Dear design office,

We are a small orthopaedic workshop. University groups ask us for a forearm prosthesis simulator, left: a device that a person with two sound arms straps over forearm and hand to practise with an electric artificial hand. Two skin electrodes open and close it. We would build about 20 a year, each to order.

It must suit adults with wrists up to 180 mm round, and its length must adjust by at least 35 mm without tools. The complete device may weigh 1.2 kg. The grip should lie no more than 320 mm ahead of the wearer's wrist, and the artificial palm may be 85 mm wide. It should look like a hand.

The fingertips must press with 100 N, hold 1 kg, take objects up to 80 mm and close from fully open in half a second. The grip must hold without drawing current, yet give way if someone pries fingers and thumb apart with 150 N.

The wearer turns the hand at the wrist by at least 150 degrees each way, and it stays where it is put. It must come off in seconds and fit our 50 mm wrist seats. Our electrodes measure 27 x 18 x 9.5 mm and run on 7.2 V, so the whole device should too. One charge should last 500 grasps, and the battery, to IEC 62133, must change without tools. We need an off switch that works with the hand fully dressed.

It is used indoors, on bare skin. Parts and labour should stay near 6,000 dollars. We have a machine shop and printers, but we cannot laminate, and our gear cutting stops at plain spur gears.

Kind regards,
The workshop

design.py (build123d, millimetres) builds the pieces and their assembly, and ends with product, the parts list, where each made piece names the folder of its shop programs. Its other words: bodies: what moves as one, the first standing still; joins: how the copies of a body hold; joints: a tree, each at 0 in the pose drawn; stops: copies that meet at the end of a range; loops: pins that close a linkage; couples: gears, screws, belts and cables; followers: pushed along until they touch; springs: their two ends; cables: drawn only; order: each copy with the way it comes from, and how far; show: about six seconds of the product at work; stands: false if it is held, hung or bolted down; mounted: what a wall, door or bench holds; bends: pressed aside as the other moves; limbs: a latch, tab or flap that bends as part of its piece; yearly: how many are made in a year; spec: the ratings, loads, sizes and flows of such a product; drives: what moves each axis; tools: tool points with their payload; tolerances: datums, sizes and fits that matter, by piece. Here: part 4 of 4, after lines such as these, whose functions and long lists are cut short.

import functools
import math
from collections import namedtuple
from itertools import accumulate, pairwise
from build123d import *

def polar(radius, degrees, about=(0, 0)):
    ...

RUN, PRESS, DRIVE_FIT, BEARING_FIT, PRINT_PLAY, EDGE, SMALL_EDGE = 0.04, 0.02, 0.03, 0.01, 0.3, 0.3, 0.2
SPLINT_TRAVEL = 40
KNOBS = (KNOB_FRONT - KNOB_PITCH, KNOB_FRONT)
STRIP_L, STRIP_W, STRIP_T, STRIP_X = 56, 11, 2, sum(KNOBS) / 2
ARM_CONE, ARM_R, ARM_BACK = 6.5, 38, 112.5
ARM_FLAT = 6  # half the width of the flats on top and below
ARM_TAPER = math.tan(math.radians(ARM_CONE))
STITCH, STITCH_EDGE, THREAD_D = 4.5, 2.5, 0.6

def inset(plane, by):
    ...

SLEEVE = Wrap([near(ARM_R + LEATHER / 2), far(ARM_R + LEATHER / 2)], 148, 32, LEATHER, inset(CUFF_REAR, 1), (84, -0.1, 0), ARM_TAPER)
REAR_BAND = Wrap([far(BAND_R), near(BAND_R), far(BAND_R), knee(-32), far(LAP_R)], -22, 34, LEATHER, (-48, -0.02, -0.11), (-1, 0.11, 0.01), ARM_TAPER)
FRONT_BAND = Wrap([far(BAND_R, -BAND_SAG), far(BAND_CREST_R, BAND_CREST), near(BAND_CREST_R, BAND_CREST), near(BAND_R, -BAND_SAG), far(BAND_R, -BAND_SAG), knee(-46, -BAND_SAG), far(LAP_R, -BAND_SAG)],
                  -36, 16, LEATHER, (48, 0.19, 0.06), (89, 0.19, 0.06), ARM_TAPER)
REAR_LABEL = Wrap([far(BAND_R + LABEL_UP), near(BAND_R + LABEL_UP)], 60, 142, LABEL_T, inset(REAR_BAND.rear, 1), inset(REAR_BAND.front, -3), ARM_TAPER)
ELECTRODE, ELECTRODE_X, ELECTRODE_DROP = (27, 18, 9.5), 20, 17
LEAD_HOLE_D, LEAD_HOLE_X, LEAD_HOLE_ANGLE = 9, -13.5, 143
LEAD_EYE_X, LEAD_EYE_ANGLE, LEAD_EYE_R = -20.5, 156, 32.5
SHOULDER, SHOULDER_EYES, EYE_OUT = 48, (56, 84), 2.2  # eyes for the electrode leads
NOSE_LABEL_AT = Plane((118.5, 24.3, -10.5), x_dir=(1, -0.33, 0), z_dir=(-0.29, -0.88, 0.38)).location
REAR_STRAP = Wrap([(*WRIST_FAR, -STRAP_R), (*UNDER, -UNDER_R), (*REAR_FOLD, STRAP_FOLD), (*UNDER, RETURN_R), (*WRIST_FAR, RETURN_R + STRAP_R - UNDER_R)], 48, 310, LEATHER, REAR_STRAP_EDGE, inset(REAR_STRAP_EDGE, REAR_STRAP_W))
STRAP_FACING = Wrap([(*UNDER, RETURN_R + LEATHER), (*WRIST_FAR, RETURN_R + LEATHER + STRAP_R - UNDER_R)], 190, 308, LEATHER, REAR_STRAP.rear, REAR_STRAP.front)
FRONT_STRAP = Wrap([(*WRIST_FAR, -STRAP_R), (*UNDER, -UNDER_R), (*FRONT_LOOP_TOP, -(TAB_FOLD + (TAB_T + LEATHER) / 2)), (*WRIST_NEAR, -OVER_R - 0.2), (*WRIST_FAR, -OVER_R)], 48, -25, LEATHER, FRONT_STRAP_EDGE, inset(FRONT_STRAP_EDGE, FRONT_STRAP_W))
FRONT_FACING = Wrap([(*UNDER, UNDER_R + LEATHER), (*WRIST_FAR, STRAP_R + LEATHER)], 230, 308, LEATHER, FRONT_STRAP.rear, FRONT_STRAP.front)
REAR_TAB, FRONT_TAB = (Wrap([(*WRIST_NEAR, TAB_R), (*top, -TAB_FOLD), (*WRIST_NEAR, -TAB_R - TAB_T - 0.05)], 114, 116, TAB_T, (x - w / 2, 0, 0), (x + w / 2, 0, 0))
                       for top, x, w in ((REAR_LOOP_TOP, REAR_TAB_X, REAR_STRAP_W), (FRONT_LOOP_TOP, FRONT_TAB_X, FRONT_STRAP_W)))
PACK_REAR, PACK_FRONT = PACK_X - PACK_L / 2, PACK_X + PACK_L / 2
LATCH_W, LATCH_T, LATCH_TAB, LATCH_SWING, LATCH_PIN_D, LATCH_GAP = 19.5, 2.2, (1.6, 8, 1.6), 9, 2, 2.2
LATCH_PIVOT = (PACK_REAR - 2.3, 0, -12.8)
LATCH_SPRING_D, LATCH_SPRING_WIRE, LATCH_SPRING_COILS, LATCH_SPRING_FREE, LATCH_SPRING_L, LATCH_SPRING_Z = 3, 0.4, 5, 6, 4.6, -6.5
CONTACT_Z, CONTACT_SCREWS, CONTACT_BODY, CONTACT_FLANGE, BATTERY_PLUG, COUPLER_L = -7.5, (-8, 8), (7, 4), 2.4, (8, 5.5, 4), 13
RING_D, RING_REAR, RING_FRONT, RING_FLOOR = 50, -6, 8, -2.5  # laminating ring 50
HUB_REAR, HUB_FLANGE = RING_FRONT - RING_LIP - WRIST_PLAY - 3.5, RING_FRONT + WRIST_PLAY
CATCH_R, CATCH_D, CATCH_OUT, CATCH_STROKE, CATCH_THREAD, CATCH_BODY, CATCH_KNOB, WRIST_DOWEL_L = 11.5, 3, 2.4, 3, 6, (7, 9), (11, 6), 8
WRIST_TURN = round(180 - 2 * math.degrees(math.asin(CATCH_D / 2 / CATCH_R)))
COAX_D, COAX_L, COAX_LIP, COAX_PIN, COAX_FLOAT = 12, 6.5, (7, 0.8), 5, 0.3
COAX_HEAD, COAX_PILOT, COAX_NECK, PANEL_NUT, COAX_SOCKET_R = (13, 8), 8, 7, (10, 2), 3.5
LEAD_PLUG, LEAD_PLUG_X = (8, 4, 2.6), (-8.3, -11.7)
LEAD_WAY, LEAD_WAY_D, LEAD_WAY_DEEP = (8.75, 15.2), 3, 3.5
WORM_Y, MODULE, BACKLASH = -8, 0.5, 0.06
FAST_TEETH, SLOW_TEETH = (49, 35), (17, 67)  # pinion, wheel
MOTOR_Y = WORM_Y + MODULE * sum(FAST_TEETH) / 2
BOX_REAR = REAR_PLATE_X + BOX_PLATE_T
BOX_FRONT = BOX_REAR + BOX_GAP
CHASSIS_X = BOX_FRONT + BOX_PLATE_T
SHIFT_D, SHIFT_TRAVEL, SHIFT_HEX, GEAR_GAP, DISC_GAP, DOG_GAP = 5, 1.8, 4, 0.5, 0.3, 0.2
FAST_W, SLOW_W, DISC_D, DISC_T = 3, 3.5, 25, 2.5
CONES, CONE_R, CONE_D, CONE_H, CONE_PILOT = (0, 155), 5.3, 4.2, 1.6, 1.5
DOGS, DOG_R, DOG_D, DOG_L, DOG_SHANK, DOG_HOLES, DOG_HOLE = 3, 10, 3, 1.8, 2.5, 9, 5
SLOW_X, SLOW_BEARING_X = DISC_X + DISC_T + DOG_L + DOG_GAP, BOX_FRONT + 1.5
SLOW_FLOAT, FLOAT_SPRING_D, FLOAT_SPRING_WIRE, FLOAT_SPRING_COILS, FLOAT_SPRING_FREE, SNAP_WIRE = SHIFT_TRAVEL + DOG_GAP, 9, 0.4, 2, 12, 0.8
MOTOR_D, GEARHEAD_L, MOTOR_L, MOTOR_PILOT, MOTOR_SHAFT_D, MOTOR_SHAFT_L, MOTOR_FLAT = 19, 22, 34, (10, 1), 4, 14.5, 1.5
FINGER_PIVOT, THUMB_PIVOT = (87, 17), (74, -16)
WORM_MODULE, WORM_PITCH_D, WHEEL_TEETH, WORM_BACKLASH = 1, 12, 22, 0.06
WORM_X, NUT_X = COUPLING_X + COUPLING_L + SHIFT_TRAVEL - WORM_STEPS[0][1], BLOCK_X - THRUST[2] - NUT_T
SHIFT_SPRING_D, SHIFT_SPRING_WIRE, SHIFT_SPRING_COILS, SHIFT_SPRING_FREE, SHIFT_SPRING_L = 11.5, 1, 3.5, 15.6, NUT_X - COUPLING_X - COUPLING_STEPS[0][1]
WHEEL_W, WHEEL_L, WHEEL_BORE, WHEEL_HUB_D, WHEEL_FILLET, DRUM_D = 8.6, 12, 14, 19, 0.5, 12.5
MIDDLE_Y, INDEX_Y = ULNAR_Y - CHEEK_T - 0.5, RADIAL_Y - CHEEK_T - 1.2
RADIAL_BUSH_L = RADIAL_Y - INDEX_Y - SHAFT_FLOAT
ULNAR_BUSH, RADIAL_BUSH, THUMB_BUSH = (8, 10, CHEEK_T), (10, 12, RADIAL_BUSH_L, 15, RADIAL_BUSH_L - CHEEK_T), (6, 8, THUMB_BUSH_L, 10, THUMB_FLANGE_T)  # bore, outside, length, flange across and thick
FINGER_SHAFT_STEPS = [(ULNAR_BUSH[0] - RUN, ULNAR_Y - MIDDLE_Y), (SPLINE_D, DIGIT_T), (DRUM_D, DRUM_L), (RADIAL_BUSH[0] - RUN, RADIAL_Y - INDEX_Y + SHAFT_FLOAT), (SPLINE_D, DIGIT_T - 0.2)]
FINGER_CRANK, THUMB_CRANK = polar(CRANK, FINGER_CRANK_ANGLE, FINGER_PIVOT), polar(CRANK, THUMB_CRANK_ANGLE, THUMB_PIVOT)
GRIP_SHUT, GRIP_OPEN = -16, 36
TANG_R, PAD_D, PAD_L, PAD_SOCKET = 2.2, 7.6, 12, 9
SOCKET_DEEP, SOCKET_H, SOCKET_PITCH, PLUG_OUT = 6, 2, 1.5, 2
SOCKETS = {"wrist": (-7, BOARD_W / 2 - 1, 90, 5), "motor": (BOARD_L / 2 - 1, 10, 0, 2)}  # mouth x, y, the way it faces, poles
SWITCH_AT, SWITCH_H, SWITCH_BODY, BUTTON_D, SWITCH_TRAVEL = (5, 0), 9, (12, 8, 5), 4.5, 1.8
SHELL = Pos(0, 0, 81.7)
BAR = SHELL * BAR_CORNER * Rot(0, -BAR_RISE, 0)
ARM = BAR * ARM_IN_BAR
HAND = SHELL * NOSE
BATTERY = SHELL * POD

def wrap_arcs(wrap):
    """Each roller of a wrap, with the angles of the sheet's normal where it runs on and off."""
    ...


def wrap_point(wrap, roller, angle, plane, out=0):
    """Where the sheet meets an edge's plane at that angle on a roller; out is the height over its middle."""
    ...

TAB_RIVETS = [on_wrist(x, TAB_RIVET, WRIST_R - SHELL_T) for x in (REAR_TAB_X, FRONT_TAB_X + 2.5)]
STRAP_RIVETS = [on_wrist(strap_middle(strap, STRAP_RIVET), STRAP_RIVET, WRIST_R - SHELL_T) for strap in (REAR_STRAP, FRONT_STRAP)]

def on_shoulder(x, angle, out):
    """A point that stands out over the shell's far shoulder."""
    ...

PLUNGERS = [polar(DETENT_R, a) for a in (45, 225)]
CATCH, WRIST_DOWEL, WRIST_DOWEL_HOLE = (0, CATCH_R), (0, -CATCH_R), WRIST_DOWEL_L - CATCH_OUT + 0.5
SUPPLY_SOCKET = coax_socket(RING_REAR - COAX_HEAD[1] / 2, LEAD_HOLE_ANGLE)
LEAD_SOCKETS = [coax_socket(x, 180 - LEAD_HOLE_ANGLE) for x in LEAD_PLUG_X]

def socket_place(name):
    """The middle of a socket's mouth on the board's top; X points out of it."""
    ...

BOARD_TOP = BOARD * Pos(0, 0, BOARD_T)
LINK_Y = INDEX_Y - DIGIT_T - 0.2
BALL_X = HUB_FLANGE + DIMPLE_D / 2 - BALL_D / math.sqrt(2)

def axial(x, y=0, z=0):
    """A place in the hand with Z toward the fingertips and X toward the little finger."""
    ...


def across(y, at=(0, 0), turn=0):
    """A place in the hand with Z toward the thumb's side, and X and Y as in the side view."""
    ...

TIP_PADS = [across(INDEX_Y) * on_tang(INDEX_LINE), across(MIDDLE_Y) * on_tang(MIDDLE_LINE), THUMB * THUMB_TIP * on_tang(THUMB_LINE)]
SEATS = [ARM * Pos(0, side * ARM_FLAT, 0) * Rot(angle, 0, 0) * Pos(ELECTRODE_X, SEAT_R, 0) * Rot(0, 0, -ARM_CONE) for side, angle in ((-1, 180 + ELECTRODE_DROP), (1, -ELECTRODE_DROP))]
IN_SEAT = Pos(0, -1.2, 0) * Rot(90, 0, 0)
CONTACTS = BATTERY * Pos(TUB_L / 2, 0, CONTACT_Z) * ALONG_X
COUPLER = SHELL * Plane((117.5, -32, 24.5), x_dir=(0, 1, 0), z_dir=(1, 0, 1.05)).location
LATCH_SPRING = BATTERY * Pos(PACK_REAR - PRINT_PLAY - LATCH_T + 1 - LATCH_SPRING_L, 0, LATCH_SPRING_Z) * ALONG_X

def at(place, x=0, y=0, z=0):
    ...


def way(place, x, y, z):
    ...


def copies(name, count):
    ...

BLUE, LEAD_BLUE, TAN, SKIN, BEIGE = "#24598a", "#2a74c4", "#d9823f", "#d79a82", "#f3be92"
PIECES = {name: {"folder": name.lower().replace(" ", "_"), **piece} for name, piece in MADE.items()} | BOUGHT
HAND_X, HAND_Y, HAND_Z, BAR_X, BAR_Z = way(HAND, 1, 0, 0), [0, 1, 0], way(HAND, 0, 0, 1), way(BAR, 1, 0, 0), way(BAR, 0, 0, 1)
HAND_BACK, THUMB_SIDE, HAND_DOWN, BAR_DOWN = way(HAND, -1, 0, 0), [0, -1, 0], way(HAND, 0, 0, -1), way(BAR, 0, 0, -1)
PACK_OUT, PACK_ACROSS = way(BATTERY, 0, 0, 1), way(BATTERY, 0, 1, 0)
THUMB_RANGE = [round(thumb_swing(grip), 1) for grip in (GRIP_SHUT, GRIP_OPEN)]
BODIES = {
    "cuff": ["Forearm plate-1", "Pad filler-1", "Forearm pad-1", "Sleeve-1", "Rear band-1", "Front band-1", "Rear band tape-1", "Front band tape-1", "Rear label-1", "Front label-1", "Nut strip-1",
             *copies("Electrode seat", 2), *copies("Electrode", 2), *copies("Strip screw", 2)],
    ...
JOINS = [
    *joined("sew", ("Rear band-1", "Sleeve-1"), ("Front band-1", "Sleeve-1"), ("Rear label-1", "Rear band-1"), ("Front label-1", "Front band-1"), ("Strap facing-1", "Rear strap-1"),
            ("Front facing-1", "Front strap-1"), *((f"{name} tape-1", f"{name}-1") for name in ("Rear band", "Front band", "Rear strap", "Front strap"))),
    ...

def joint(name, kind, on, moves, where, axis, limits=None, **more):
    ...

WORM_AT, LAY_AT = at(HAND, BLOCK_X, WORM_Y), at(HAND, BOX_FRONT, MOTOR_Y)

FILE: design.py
JOINTS = [
    # A quarter turn frees the splint; with the front band open the knobs screw right out
    *(joint(name, "screw", "cuff", name, at(BAR, x), BAR_Z, [0, 90], pitch=0.8) for name, x in zip(("rear knob", "front knob"), KNOBS)),
    joint("splint", "slide", "cuff", "shell", at(BAR, STRIP_X), BAR_X, [0, SPLINT_TRAVEL], after={"rear knob": 90, "front knob": 90}, holds_by=["Knob-2", "Splint bar-1"]),
    joint("latch", "hinge", "shell", "latch", at(BATTERY, *LATCH_PIVOT), PACK_ACROSS, [-LATCH_SWING, 0]),
    # Only while the catch is pulled can the hand be turned on to the half turn, at which its lugs meet their notches and it pulls off
    joint("catch", "slide", "shell", "catch", at(HAND, RING_REAR, *CATCH), HAND_X, [-CATCH_STROKE, 0]),
    joint("wrist", "hinge", "shell", "hand", at(HAND, RING_FRONT), HAND_X, [-WRIST_TURN, WRIST_TURN], holds_by=["Plunger ball-1", "Wrist hub-1"]),
    *(joint(name, "slide", "shell", name, at(HAND, BALL_X, *p), HAND_X, [-0.7, 0.05]) for name, p in zip(("upper ball", "lower ball"), PLUNGERS)),
    joint("switch", "slide", "hand", "button", at(BOARD_TOP, *SWITCH_AT), HAND_Z, [-SWITCH_TRAVEL, 0]),  # pressed through glove and inner hand
    joint("grip", "hinge", "hand", "fingers", at(across(WORM_Y, FINGER_PIVOT)), THUMB_SIDE, [GRIP_SHUT, GRIP_OPEN]),
    joint("thumb", "hinge", "hand", "thumb", at(across(INDEX_Y, THUMB_PIVOT)), HAND_Y, THUMB_RANGE),
    joint("link", "hinge", "fingers", "link", at(across(LINK_Y, FINGER_CRANK)), HAND_Y),
    joint("worm", "hinge", "hand", "worm", WORM_AT, HAND_X),
    joint("shift", "slide", "worm", "clutch", WORM_AT, HAND_X, [0, SHIFT_TRAVEL]),
    joint("fast wheel", "hinge", "hand", "fast wheel", WORM_AT, HAND_X),
    joint("slow wheel", "hinge", "hand", "slow ring", WORM_AT, HAND_X),
    joint("float", "slide", "slow ring", "slow wheel", WORM_AT, HAND_X, [0, SLOW_FLOAT], after={"shift": SHIFT_TRAVEL}),
    joint("motor", "hinge", "hand", "lay shaft", LAY_AT, HAND_X),
]
# The fast gear is engaged. Under load the dogs take the slow wheel, and the fast one runs on past the cones
COUPLES = [
    {"follows": "worm", "drive": "grip", "ratio": -WHEEL_TEETH, "between": ["Worm-1", "Worm wheel-1"]},
    {"follows": "fast wheel", "drive": "worm", "ratio": 1, "between": ["Fast wheel-1", "Cone pin-1"]},
    {"follows": "motor", "drive": "fast wheel", "ratio": -FAST_TEETH[1] / FAST_TEETH[0], "between": ["Fast pinion-1", "Fast wheel-1"]},
    {"follows": "slow wheel", "drive": "motor", "ratio": -SLOW_TEETH[0] / SLOW_TEETH[1], "between": ["Slow wheel-1", "Lay shaft-1"]},
]
FOLLOWERS = [
    *({"joint": name, "between": [f"Plunger ball-{k + 1}", "Wrist hub-1"], "toward": 1} for k, name in enumerate(("upper ball", "lower ball"))),
    *({"joint": limb, "between": [limb, pusher], "pushed": True}
      for limb, pusher in (("inner fingers", "Middle finger-1"), ("inner thumb", "Tip pad-3"), ("glove fingers", "Tip pad-1"), ("glove thumb", "Tip pad-3"))),
]
LIMBS = [{"name": f"{skin} {digit}", "of": copy, "box": box, "at": at(HAND, pivot[0], 0, pivot[1]), "axis": axis, "range": limits}
         for skin, copy, lap in (("glove", "Glove-1", 0), ("inner", "Inner hand-1", 4))
         for digit, box, pivot, axis, limits in (("thumb", [[81 - lap, -40, -70], [138, 2, lap - 20]], THUMB_PIVOT, HAND_Y, THUMB_RANGE),
                                                 ("fingers", [[101 - lap, -40, -26], [170, 50, 40]], FINGER_PIVOT, THUMB_SIDE, [GRIP_SHUT, GRIP_OPEN]))]


def put(*names, way=None, travel=40, **more):
    return {"put": [c for name in names for c in ([name] if isinstance(name, str) else name)], **({"from": way, "travel": travel} if way else {}), **more}


def group(name, *steps):
    return {"group": name, "steps": list(steps)}


def outward(place):
    return way(place, 0, 0, 1)


ORDER = [
    put("Forearm plate-1"),
    put("Nut strip-1", way=BAR_DOWN), put(copies("Strip screw", 2), way=BAR_Z), put("Pad filler-1", way=BAR_DOWN), put("Forearm pad-1", way=BAR_DOWN),
    put("Sleeve-1", in_place="wound"),
    *(step for k, place in enumerate(SEATS) for step in (put(f"Electrode seat-{k + 1}", way=way(place, 0, -1, 0), travel=20), put(f"Electrode-{k + 1}", way=outward(place * IN_SEAT), travel=20))),
    group("shell",
          put("Hand shell-1"),
          group("ring", put("Wrist ring-1"), put("Coaxial plug-1", way=HAND_BACK), put("Panel nut-1", way=HAND_X), put(copies("Plunger", 2), copies("Plunger ball", 2), way=HAND_X)),
          put("@ring", way=HAND_X),
          put("Splint bar-1", way=[0, 0, 1]), put("Backing plate-1", way=[0, 0, -1], travel=15), put(copies("Bar rivet", 2), way=[0, 0, 1]),
          put("Rear loop-1", way=THUMB_SIDE), put("Front loop-1", way=THUMB_SIDE), put("Rear tab-1", in_place="wound"), put("Front tab-1", in_place="wound"), put(copies("Tab rivet", 2), way=outward(TAB_RIVETS[0])),
          put("Rear strap-1", in_place="threaded"), put("Front strap-1", in_place="threaded"), put(copies("Strap rivet", 2), way=outward(STRAP_RIVETS[0])),
          put("Rear strap tape-1", "Front strap tape-1", in_place="wound"), put("Strap facing-1", "Front facing-1", in_place="wound"),
          put("Wrist pad-1", way=[-1, 0, 0], travel=70), put("Hand pad-1", way=[0, 0, -1], travel=20), put("Finger strap-1", in_place="wound"), put("Nose label-1", way=outward(NOSE_LABEL_AT), travel=15),
          group("battery", put("Battery frame-1"), put("Pack ejector-1", way=PACK_OUT), put("Battery contacts-1", way=outward(CONTACTS)), put(copies("Contact screw", 2), way=outward(CONTACTS)),
                put("Battery pack-1", way=PACK_OUT, turn={"at": at(BATTERY, PACK_FRONT), "axis": PACK_ACROSS, "angle": 40}),
                put("Latch spring-1", way=PACK_OUT), put("Battery latch-1", way=PACK_OUT), put("Latch pin-1", way=PACK_ACROSS), put("Battery plug-1", way=outward(CONTACTS))),
          put("@battery", way=PACK_OUT), put("Lead coupler-1", way=THUMB_SIDE),
          *(put(plug, way=outward(axial(0) * place), travel=6) for plug, place in zip(("Battery plug-2", *copies("Electrode plug", 2)), (SUPPLY_SOCKET, *LEAD_SOCKETS)))),
    put("@shell", way=BAR_Z, travel=100),
    put(copies("Knob", 2), way=BAR_Z),
    put("Rear band-1", in_place="wound"), put("Front band-1", in_place="wound"), put("Rear band tape-1", "Front band tape-1", in_place="wound"), put("Rear label-1", "Front label-1", way=BAR_Z),
    group("hand",
          put("Gear plate-1"),
          put(copies("Post", 4), way=HAND_BACK), put(copies("Post screw", 4), way=HAND_X),
          put("Wheel bearing outer-2", "Wheel bearing inner-2", way=HAND_BACK), put("Float spring-1", way=HAND_BACK), put("Slow wheel-1", way=HAND_BACK), put("Snap ring-1", way=HAND_X),
          put("Coupling-1", way=HAND_X), put("Shift spring-1", way=HAND_X),
          group("head",
                put("Ulnar cheek-1"), put("Ulnar bush-1", way=THUMB_SIDE),
                group("wheel", put("Finger shaft-1"), group("middle", put("Middle finger-1"), put("Bridge-1", way=THUMB_SIDE)), put("@middle", way=HAND_Y),
                      put("Tolerance ring-1", way=THUMB_SIDE), put("Worm wheel-1", way=THUMB_SIDE)),
                put("@wheel", way=THUMB_SIDE),
                group("worm", put("Worm block-1"), put("Needle bearing-1", way=HAND_BACK), put("Needle bearing-2", way=HAND_X),
                      put("Worm washer-1", way=HAND_X), put("Worm-1", way=HAND_X, travel=60), put("Thrust bearing seat-1", "Thrust bearing race-1", way=HAND_BACK),
                      put("Fine nut-1", way=HAND_BACK)),
                put("@worm", way=HAND_DOWN), put("Worm hood-1", way=THUMB_SIDE),
                group("cheek", put("Radial cheek-1"), put("Radial bush-1", way=THUMB_SIDE)),
                put("@cheek", way=THUMB_SIDE), put("Cheek dowel-2", way=THUMB_SIDE),
                put([f"Cheek screw-{k}" for k in (3, 4, 5)], way=THUMB_SIDE), put([f"Cheek screw-{k}" for k in (8, 9, 10)], way=HAND_Y)),
          put("@head", way=HAND_X), put("Cheek dowel-1", way=THUMB_SIDE),
          put("Cheek screw-1", "Cheek screw-2", way=THUMB_SIDE), put("Cheek screw-6", "Cheek screw-7", way=HAND_Y),
          put("Gear motor-1", "Motor shaft-1", way=HAND_X, travel=90), put(copies("Motor screw", 3), way=HAND_BACK),
          group("clutch", put("Shift shaft-1"), put(copies("Cone pin", len(CONES)), way=HAND_BACK), put(copies("Dog pin", DOGS), way=HAND_X)),
          put("@clutch", way=HAND_BACK, travel=60),
          group("lay shaft", put("Lay shaft-1"), put("Fast pinion-1", way=HAND_BACK), put("Lay bearing outer-1", "Lay bearing inner-1", way=HAND_BACK)),
          put("@lay shaft", way=HAND_BACK), put("Set screw-1", way=HAND_Y),
          group("fast wheel", put("Fast wheel-1"), put("Wheel bearing outer-1", "Wheel bearing inner-1", way=HAND_BACK)),
          put("@fast wheel", way=HAND_BACK), put("Gear guard-1", way=HAND_BACK), put("Rear plate-1", way=HAND_BACK), put(copies("Rear plate screw", 4), way=HAND_BACK),
          group("hub", put("Wrist hub-1"), put("Wrist dowel-1", way=HAND_BACK), put("Coaxial socket-1", way=HAND_X)),
          put("@hub", way=HAND_BACK), put(copies("Hub screw", 4), way=HAND_BACK),
          group("index", put("Index finger-1"), put("Link pin-1", way=HAND_Y)),
          put("@index", way=THUMB_SIDE), put("Finger washer-1", way=THUMB_SIDE), put("Finger screw-1", "Bridge screw-1", way=THUMB_SIDE),
          group("thumb", put("Thumb-1"), put("Thumb bush-1", way=THUMB_SIDE), put("Link pin-2", "Thumb shim-1", way=HAND_Y)),
          put("@thumb", way=THUMB_SIDE), put("Thumb pin-1", way=THUMB_SIDE), put("Thumb clip-1", way=HAND_Z, travel=6),
          put("Link-1", way=THUMB_SIDE), put(copies("Link clip", 2), way=HAND_BACK, travel=6), put("Finger wire-1", way=HAND_Y),
          *(put(f"Tip pad-{k + 1}", way=outward(place), travel=15) for k, place in enumerate(TIP_PADS)),
          put("Board liner-1", way=HAND_Z),
          group("board", put("Control board-1"), put("Switch-1", "Switch button-1", "Wrist socket-1", "Drive socket-1", way=HAND_Z)),
          put("@board", way=HAND_Z), put("Board cover-1", way=HAND_Z), put(copies("Board screw", 2), way=HAND_Z),
          *(put(plug, way=way(BOARD_TOP * socket_place(name), 1, 0, 0), travel=6) for plug, name in zip(("Wrist plug-1", "Drive plug-1"), SOCKETS)),
          put("Inner hand-1", way=HAND_X, travel=170), put("Glove-1", way=HAND_X, travel=170)),
    put("@hand", way=HAND_X, turn={"at": at(HAND), "axis": HAND_X, "angle": 180}),
    put("Catch-1", "Catch pin-1", path=[way(HAND, -30, 0, 0), [0, -30, -60]]),
]


def cable(d, finish, *legs):
    """Each leg is a body, a frame and points in that frame; the cable runs smoothly through them."""
    bodies, points = zip(*((body, (frame * Pos(p)).position) for body, frame, places in legs for p in places))
    steps = [(b - a).normalized() for a, b in pairwise(points)]
    ways = [(a + b).normalized() for a, b in zip([steps[0], *steps], [*steps, steps[-1]])]
    return {"d": d, "finish": finish, "through": [[body, [round(v, 2) for v in p], [round(v, 3) for v in w]] for body, p, w in zip(bodies, points, ways)]}


def shifted(points, by):
    return [Vector(p) + Vector(by) for p in points]


def in_cuff(x, angle, depth):
    return x, *polar(ARM_R - ARM_TAPER * x - depth, angle, (math.copysign(ARM_FLAT, math.cos(math.radians(angle))), 0))


def from_electrode(seat):
    return "cuff", SEATS[seat] * IN_SEAT, [(ELECTRODE[0] / 2, 0, 7.2), (ELECTRODE[0] / 2 + 9, 0, 7.2)]


def to_wrist(side):
    """An electrode lead's way along the far shoulder of the shell, through its eyes and into the nose, where it plugs in"""
    x, radial = LEAD_PLUG_X[side < 0], lambda r, by=0: polar(r, 180 - LEAD_HOLE_ANGLE + by)
    shoulder = [on_shoulder(x, SHOULDER + side * 2.2, out) for x, out in ((22, 4), (32, 2.6), (42, 2.2), *((x, EYE_OUT) for x in SHOULDER_EYES), (102, 2.2), (114, 2.6))]
    nose = [(-17, *radial(32.5, side * 2.2)), (LEAD_HOLE_X + side * 1.1, *radial(24)), (x, *radial(15)), (x, *radial(COAX_SOCKET_R + LEAD_PLUG[0]))]
    return ("shell", SHELL, shoulder), ("shell", HAND, nose)


def seam(body, frame, points):
    """A row of stitches along (place, outward normal) pairs on the leather's face."""
    lengths = list(accumulate(((b[0] - a[0]).length for a, b in pairwise(points)), initial=0))
    count, stitches = 2 * round(lengths[-1] / STITCH), []
    for k in range(count + 1):
        s = lengths[-1] * k / count
        i = max(sum(length < s for length in lengths[:-1]) - 1, 0)
        t = (s - lengths[i]) / (lengths[i + 1] - lengths[i])
        stitches.append(points[i][0] * (1 - t) + points[i + 1][0] * t + points[i][1] * THREAD_D * (0.3 if k % 2 else -0.65))
    return cable(THREAD_D, "white thread", (body, frame, stitches))


def on_face(wrap, roller, angle, plane, side=1):
    middle = wrap_point(wrap, roller, angle, plane)
    normal = wrap_point(wrap, roller, angle, plane, side) - middle
    return middle + normal * wrap.thick / 2, normal


def edge_seams(body, frame, wrap, side=1, rollers=slice(None)):
    """The two rows that run along a band's edges."""
    return [seam(body, frame, [on_face(wrap, roller, a + (b - a) * k / 24, plane, side) for roller, a, b in wrap_arcs(wrap)[rollers] for k in range(25)])
            for plane in (inset(wrap.rear, STITCH_EDGE), inset(wrap.front, -STITCH_EDGE))]


def cross_seam(body, frame, wrap, roller, run, side=1):
    """A row across a band, so far along it from where it meets that roller; a negative run lies on the straight before."""
    (y, z, r), angle, _ = wrap_arcs(wrap)[roller]
    circle = (*polar(min(run, 0), math.degrees(angle) + 90, (y, z)), r)
    return seam(body, frame, [on_face(wrap, circle, angle + max(run, 0) / r, plane, side) for plane in (inset(wrap.rear, STITCH_EDGE), inset(wrap.front, -STITCH_EDGE))])


def sleeve_seam(*corners):
    """A row on the sleeve's near side, between (x, angle) corners."""
    return seam("cuff", ARM, [on_face(SLEEVE, SLEEVE.rollers[0], math.radians(a + (b - a) * k / 12), (x + (y - x) * k / 12, 0, 0)) for (x, a), (y, b) in pairwise(corners) for k in range(13)])


LEAD_D, BATTERY_WIRE_D, HAND_WIRE_D = 2, 1.3, 0.8
WRIST_PLUG, MOTOR_PLUG = (BOARD_TOP * socket_place(name) * Pos(PLUG_OUT, 0, 1.05) for name in SOCKETS)
SUPPLY_SLACK = {-1: [(-15.3, -27.7, 14)], 1: [(-18, -27, 17.5), (-14, -23.5, 21.5), (-10, -25, 19), (-10.5, -25.5, 15.5)]}  # the grey wire arches over the hole in the nose
WRIST_WIRES = ("red plastic", "black plastic", "white plastic", "blue plastic", "blue plastic")


def wrist_wire(pole):
    """One of five wires from the coaxial socket, along the open channels of hub and gearbox, and in a slack loop to its pole of the plug."""
    out, reach = Vector(0, *LEAD_WAY).normalized(), math.hypot(*LEAD_WAY)
    side, layer = polar(0.9 * HAND_WIRE_D, 90 + 72 * pole)
    path = [(HUB_REAR + COAX_LIP[1] + COAX_L, 0), (10, 1.2), (11.2, 5), (11.2, reach - 3.4), (12.2, reach - 1), (14.6, reach), (BOX_REAR + 2, reach), (BOX_FRONT, reach), (CHASSIS_X - 0.5, reach)]
    bundle = [Vector(x + layer * (r < reach), 0, 0) + out * (r - layer) + out.cross(Vector(side, 0, 0)) for x, r in path]
    loop = [Vector(x + side, y, z - layer) for x, y, z in ((38, LEAD_WAY[0] + 3.5, 15), (38.5, 18, 14), (42, 22.5, 12.5))]
    return ("hand", HAND, bundle + loop), ("hand", WRIST_PLUG, [(run, (pole - 2) * SOCKET_PITCH, drop) for run, drop in ((4.2 - 0.5 * pole, -0.8), (0, 0))])


# Rails: 7.2 V from the pack, 3 A at most, by the red and grey wires, the coaxial plug and two of the five wrist wires to the board;
#        there through a self-resetting fuse (holds 1.1 A, trips on a long stall), the switch and a MOSFET against reverse polarity.
#        3.3 V, 20 mA, from the board's regulator for its controller.
# Gear motor: the board's bridge chip, which locks out shoot-through and limits the current to 3 A by itself, by the two motor wires.
#        The worm is the brake and the gears shift by their load: neither needs an output.
# Electrodes: 1 mA each from behind the switch, through 330 ohm, the white wrist wire and the coaxial plug; each signal comes back
#        by its blue three-core lead, the coaxial plug and a blue wrist wire to a filtered input of the controller.
# Stopping: the latching switch under the back of the hand breaks the supply of bridge, controller and electrodes; so does unlatching the pack.
CABLES = [
    cable(LEAD_D, f"{LEAD_BLUE} plastic", from_electrode(0), ("cuff", ARM, [in_cuff(62, 195, 2.5), in_cuff(84, 194, 2)]),
          ("shell", SHELL, [(-42, -34.5, -13.5), (-36.5, -33, -21), (-35.5, -23, -28), (-35, 0, -30), (-36, 22, -25), (-39, 37, -6), (-38, 37, 14), (-28, 29, 26), (-12, 27, 30.5), (8, 27, 30.5)]), *to_wrist(-1)),
    cable(LEAD_D, f"{LEAD_BLUE} plastic", from_electrode(1), ("cuff", ARM, [in_cuff(56, -35, 2.5), in_cuff(68, -80, 1.6), in_cuff(78, 255, 1.6), in_cuff(86, 228, 1.6)]),
          ("shell", SHELL, [(-37, -27, -24.5), (-29, -39, -23), (-19, -42, -21.5), (-7, -39, -19.5), (6.5, -37, -18), (20.5, -37, -22.5), (31.5, -38, -26.5), (37.7, -43, -21), (30, -46, -8), (17, -45, 1.5), (12, -42, 9),
                            (12, -36, 19), (12.5, -24, 29), (5, -15, 35.5), (-2, -11, 39), (-4.5, -10, 46), (-12.5, -10, 59.5), (-24.5, -8, 75), (-39.5, -4, 85), (-53, 0, 76.5), (-60, 5, 63.5),
                            (-55, 12, 50.5), (-41.5, 18, 39), (-26.5, 22, 32), (-10, 24, 32), (8, 24.5, 32)]), *to_wrist(1)),
    *(run for colour, side in (("dark red plastic", -1), ("grey plastic", 1)) for by in [(0, side * 0.7, 0)] for run in (
        cable(BATTERY_WIRE_D, colour, ("shell", CONTACTS, [(0, -side * 0.7, 1.5 + BATTERY_PLUG[0])]),
              ("shell", SHELL, shifted([(108, -45.5, 22), (112, -43.5, 17.5), (115.5, -39, 16.5), (115, -34, 18.5)], by)), ("shell", COUPLER, shifted([(0, 0, -2.5), (0, 0, 0)], (side * 0.7, 0, 0)))),
        cable(BATTERY_WIRE_D, colour, ("shell", COUPLER, shifted([(0, 0, COUPLER_L), (-0.3, 0.3, COUPLER_L + 1.5)], (side * 0.7, 0, 0))),
              ("shell", SHELL, shifted([(127, -36, 38), (122, -39.5, 35.5), (115.5, -39.5, 29.5), (112.5, -37, 23.5), (115.5, -32.5, 18.5)], by)),
              ("shell", HAND, shifted([(LEAD_EYE_X, *polar(LEAD_EYE_R, LEAD_EYE_ANGLE)), *SUPPLY_SLACK[side], (-12.6, *polar(27, LEAD_HOLE_ANGLE + 3)), (-10.6, *polar(18, LEAD_HOLE_ANGLE))], by)),
              ("shell", axial(0) * SUPPLY_SOCKET, [(side * 0.7, 0, BATTERY_PLUG[0])])))),
    *(cable(HAND_WIRE_D, colour, *wrist_wire(pole)) for pole, colour in enumerate(WRIST_WIRES)),
    *(cable(HAND_WIRE_D, colour, ("hand", MOTOR_PLUG, [(0, side * 0.75, 0), (4, side * 0.75, 0)]),
            ("hand", HAND, shifted([(91, MOTOR_Y, 12), (97, MOTOR_Y, 9), (97, MOTOR_Y, 4.5), (CHASSIS_X + GEARHEAD_L + MOTOR_L + 2, MOTOR_Y, 3)], (0, side * 3.5, 0))))
      for colour, side in (("red plastic", -1), ("black plastic", 1))),
]

STITCHES = [
    *edge_seams("cuff", ARM, REAR_BAND), *edge_seams("cuff", ARM, FRONT_BAND),
    *edge_seams("cuff", ARM, REAR_LABEL), cross_seam("cuff", ARM, REAR_LABEL, 1, 36),
    sleeve_seam((-52, 152), (48, 152)), sleeve_seam((-2, 160), (42, 161)), sleeve_seam((42, 152), (41, 201), (-2, 194)),
    seam("cuff", ARM, [on_face(SLEEVE, SLEEVE.rollers[0], math.radians(a), inset(SLEEVE.rear, STITCH_EDGE)) for a in range(152, 201, 4)]),
    *edge_seams("shell", SHELL, REAR_STRAP, 1, slice(2, 4)), cross_seam("shell", SHELL, REAR_STRAP, 3, -10),
    *edge_seams("shell", SHELL, STRAP_FACING), cross_seam("shell", SHELL, STRAP_FACING, 0, STITCH_EDGE),
    *edge_seams("shell", SHELL, FRONT_STRAP, -1), cross_seam("shell", SHELL, FRONT_STRAP, 2, -17, -1), *edge_seams("shell", SHELL, FRONT_FACING),
    # Each tab has a stitched box round its rivet
    *(row for tab, runs in ((REAR_TAB, (-2.5, 8.5)), (FRONT_TAB, (-7.5, 3.5))) for row in (*edge_seams("shell", SHELL, tab, -1, slice(1, 3)), *(cross_seam("shell", SHELL, tab, 2, run, -1) for run in runs))),
]

# These faces centre the wheel's throat on the worm, and set the finger shaft's end play
THRUST_PLACE, DRUM_SHOULDER_R = 0.02, (DRUM_D + RADIAL_BUSH[0]) / 4
DRUM_REAR, DRUM_FRONT, JOURNAL_END = list(accumulate(length for _, length in FINGER_SHAFT_STEPS))[1:4]
TOLERANCES = {name: {"datums": [[0, *datum]], "features": [{"at": [0, *face], "place": THRUST_PLACE} for face in faces]} for name, datum, *faces in (
    ("Finger shaft", (DRUM_SHOULDER_R, DRUM_FRONT), (DRUM_SHOULDER_R, DRUM_REAR), (RADIAL_BUSH[0] / 2 - EDGE, JOURNAL_END)),
    ("Radial bush", (RADIAL_BUSH[3] / 2 - EDGE, RADIAL_BUSH[4]), *((RADIAL_BUSH[0] / 2 + EDGE, z) for z in (0, RADIAL_BUSH_L))))}

product = {
    "name": "Myoelectric forearm prosthesis simulator, left",
    "yearly": 20,
    "pieces": PIECES,
    "bodies": BODIES,
    "joins": JOINS,
    "joints": JOINTS,
    "loops": [{"between": ["link", "thumb"], "at": at(across(LINK_Y, THUMB_CRANK)), "axis": HAND_Y}],
    "couples": COUPLES,
    "limbs": LIMBS,
    "followers": FOLLOWERS,
    "bends": [[skin, digit] for skin in ("Inner hand-1", "Glove-1") for digit in ("Index finger-1", "Middle finger-1", "Thumb-1")],
    "springs": [
        {"copy": "Shift spring-1", "from": ["clutch", at(HAND, NUT_X - SHIFT_SPRING_L, WORM_Y)], "to": ["worm", at(HAND, NUT_X, WORM_Y)]},
        {"copy": "Float spring-1", "from": ["slow wheel", at(HAND, SLOW_X + SLOW_W, WORM_Y)], "to": ["slow ring", at(HAND, SLOW_BEARING_X, WORM_Y)]},
        {"copy": "Latch spring-1", "from": ["shell", at(LATCH_SPRING)], "to": ["latch", at(LATCH_SPRING, 0, 0, LATCH_SPRING_L)]},
    ],
    "stops": [{"joint": name, "at": end, "between": pair} for name, end, *pair in (
        ("splint", 0, "Splint bar-1", "Knob-2"), ("splint", SPLINT_TRAVEL, "Splint bar-1", "Knob-1"),
        ("latch", 0, "Battery latch-1", "Battery frame-1"),
        ("wrist", -WRIST_TURN, "Wrist dowel-1", "Catch pin-1"), ("wrist", WRIST_TURN, "Wrist dowel-1", "Catch pin-1"),
        ("grip", GRIP_SHUT, "Middle finger-1", "Ulnar cheek-1"), ("grip", GRIP_OPEN, "Middle finger-1", "Worm block-1"),
        ("shift", 0, "Cone pin-1", "Fast wheel-1"), ("shift", SHIFT_TRAVEL, "Coupling-1", "Worm-1"))],
    # The gearbox shifts by itself, so the speed is the fast gear's (550:1) and the torques are the slow gear's (3035:1), at 1 A and at 3 A.
    "drives": [{"joint": "grip", "by": ["Gear motor-1", "Motor shaft-1"], "rated": 4.5, "peak": 14, "speed": 140, "brake": True}],
    "tools": [{"on": "Tip pad-1", "at": at(TIP_PADS[0], 0, 0, PAD_L), "payload_kg": 1}],
    "cables": CABLES + STITCHES,
    "order": ORDER,
    "tolerances": TOLERANCES,
    "show": [
        {"move": {"rear knob": 90, "front knob": 90}, "seconds": 0.4}, {"move": {"splint": 15}, "seconds": 0.7}, {"move": {"rear knob": 0, "front knob": 0}, "seconds": 0.4},
        {"move": {"grip": 20}, "seconds": 0.8}, {"move": {"grip": GRIP_SHUT + 0.5}, "seconds": 0.7}, {"move": {"wrist": 75}, "seconds": 1.2},
        {"move": {"grip": 14}, "seconds": 0.7}, {"move": {"wrist": 0, "grip": 0}, "seconds": 1.2},
    ],
    "stands": False,
    "mounted": ["Forearm plate-1"],  # the wearer's forearm carries it, and the wrist straps take a share
    "spec": {
        "grams": 1050,
        "size": [505, None, None],
        "volts": 7.2,
        # 100 N of grip on the fingers' 72 mm and, through the link, on the thumb's 63 mm; and 1 kg held
        "loads": [{"joint": "grip", "newton_metres": 13.5}, {"on": "Thumb-1", "newtons": 10, "way": [0, 0, -1], "at": at(TIP_PADS[2])}],
    },
}
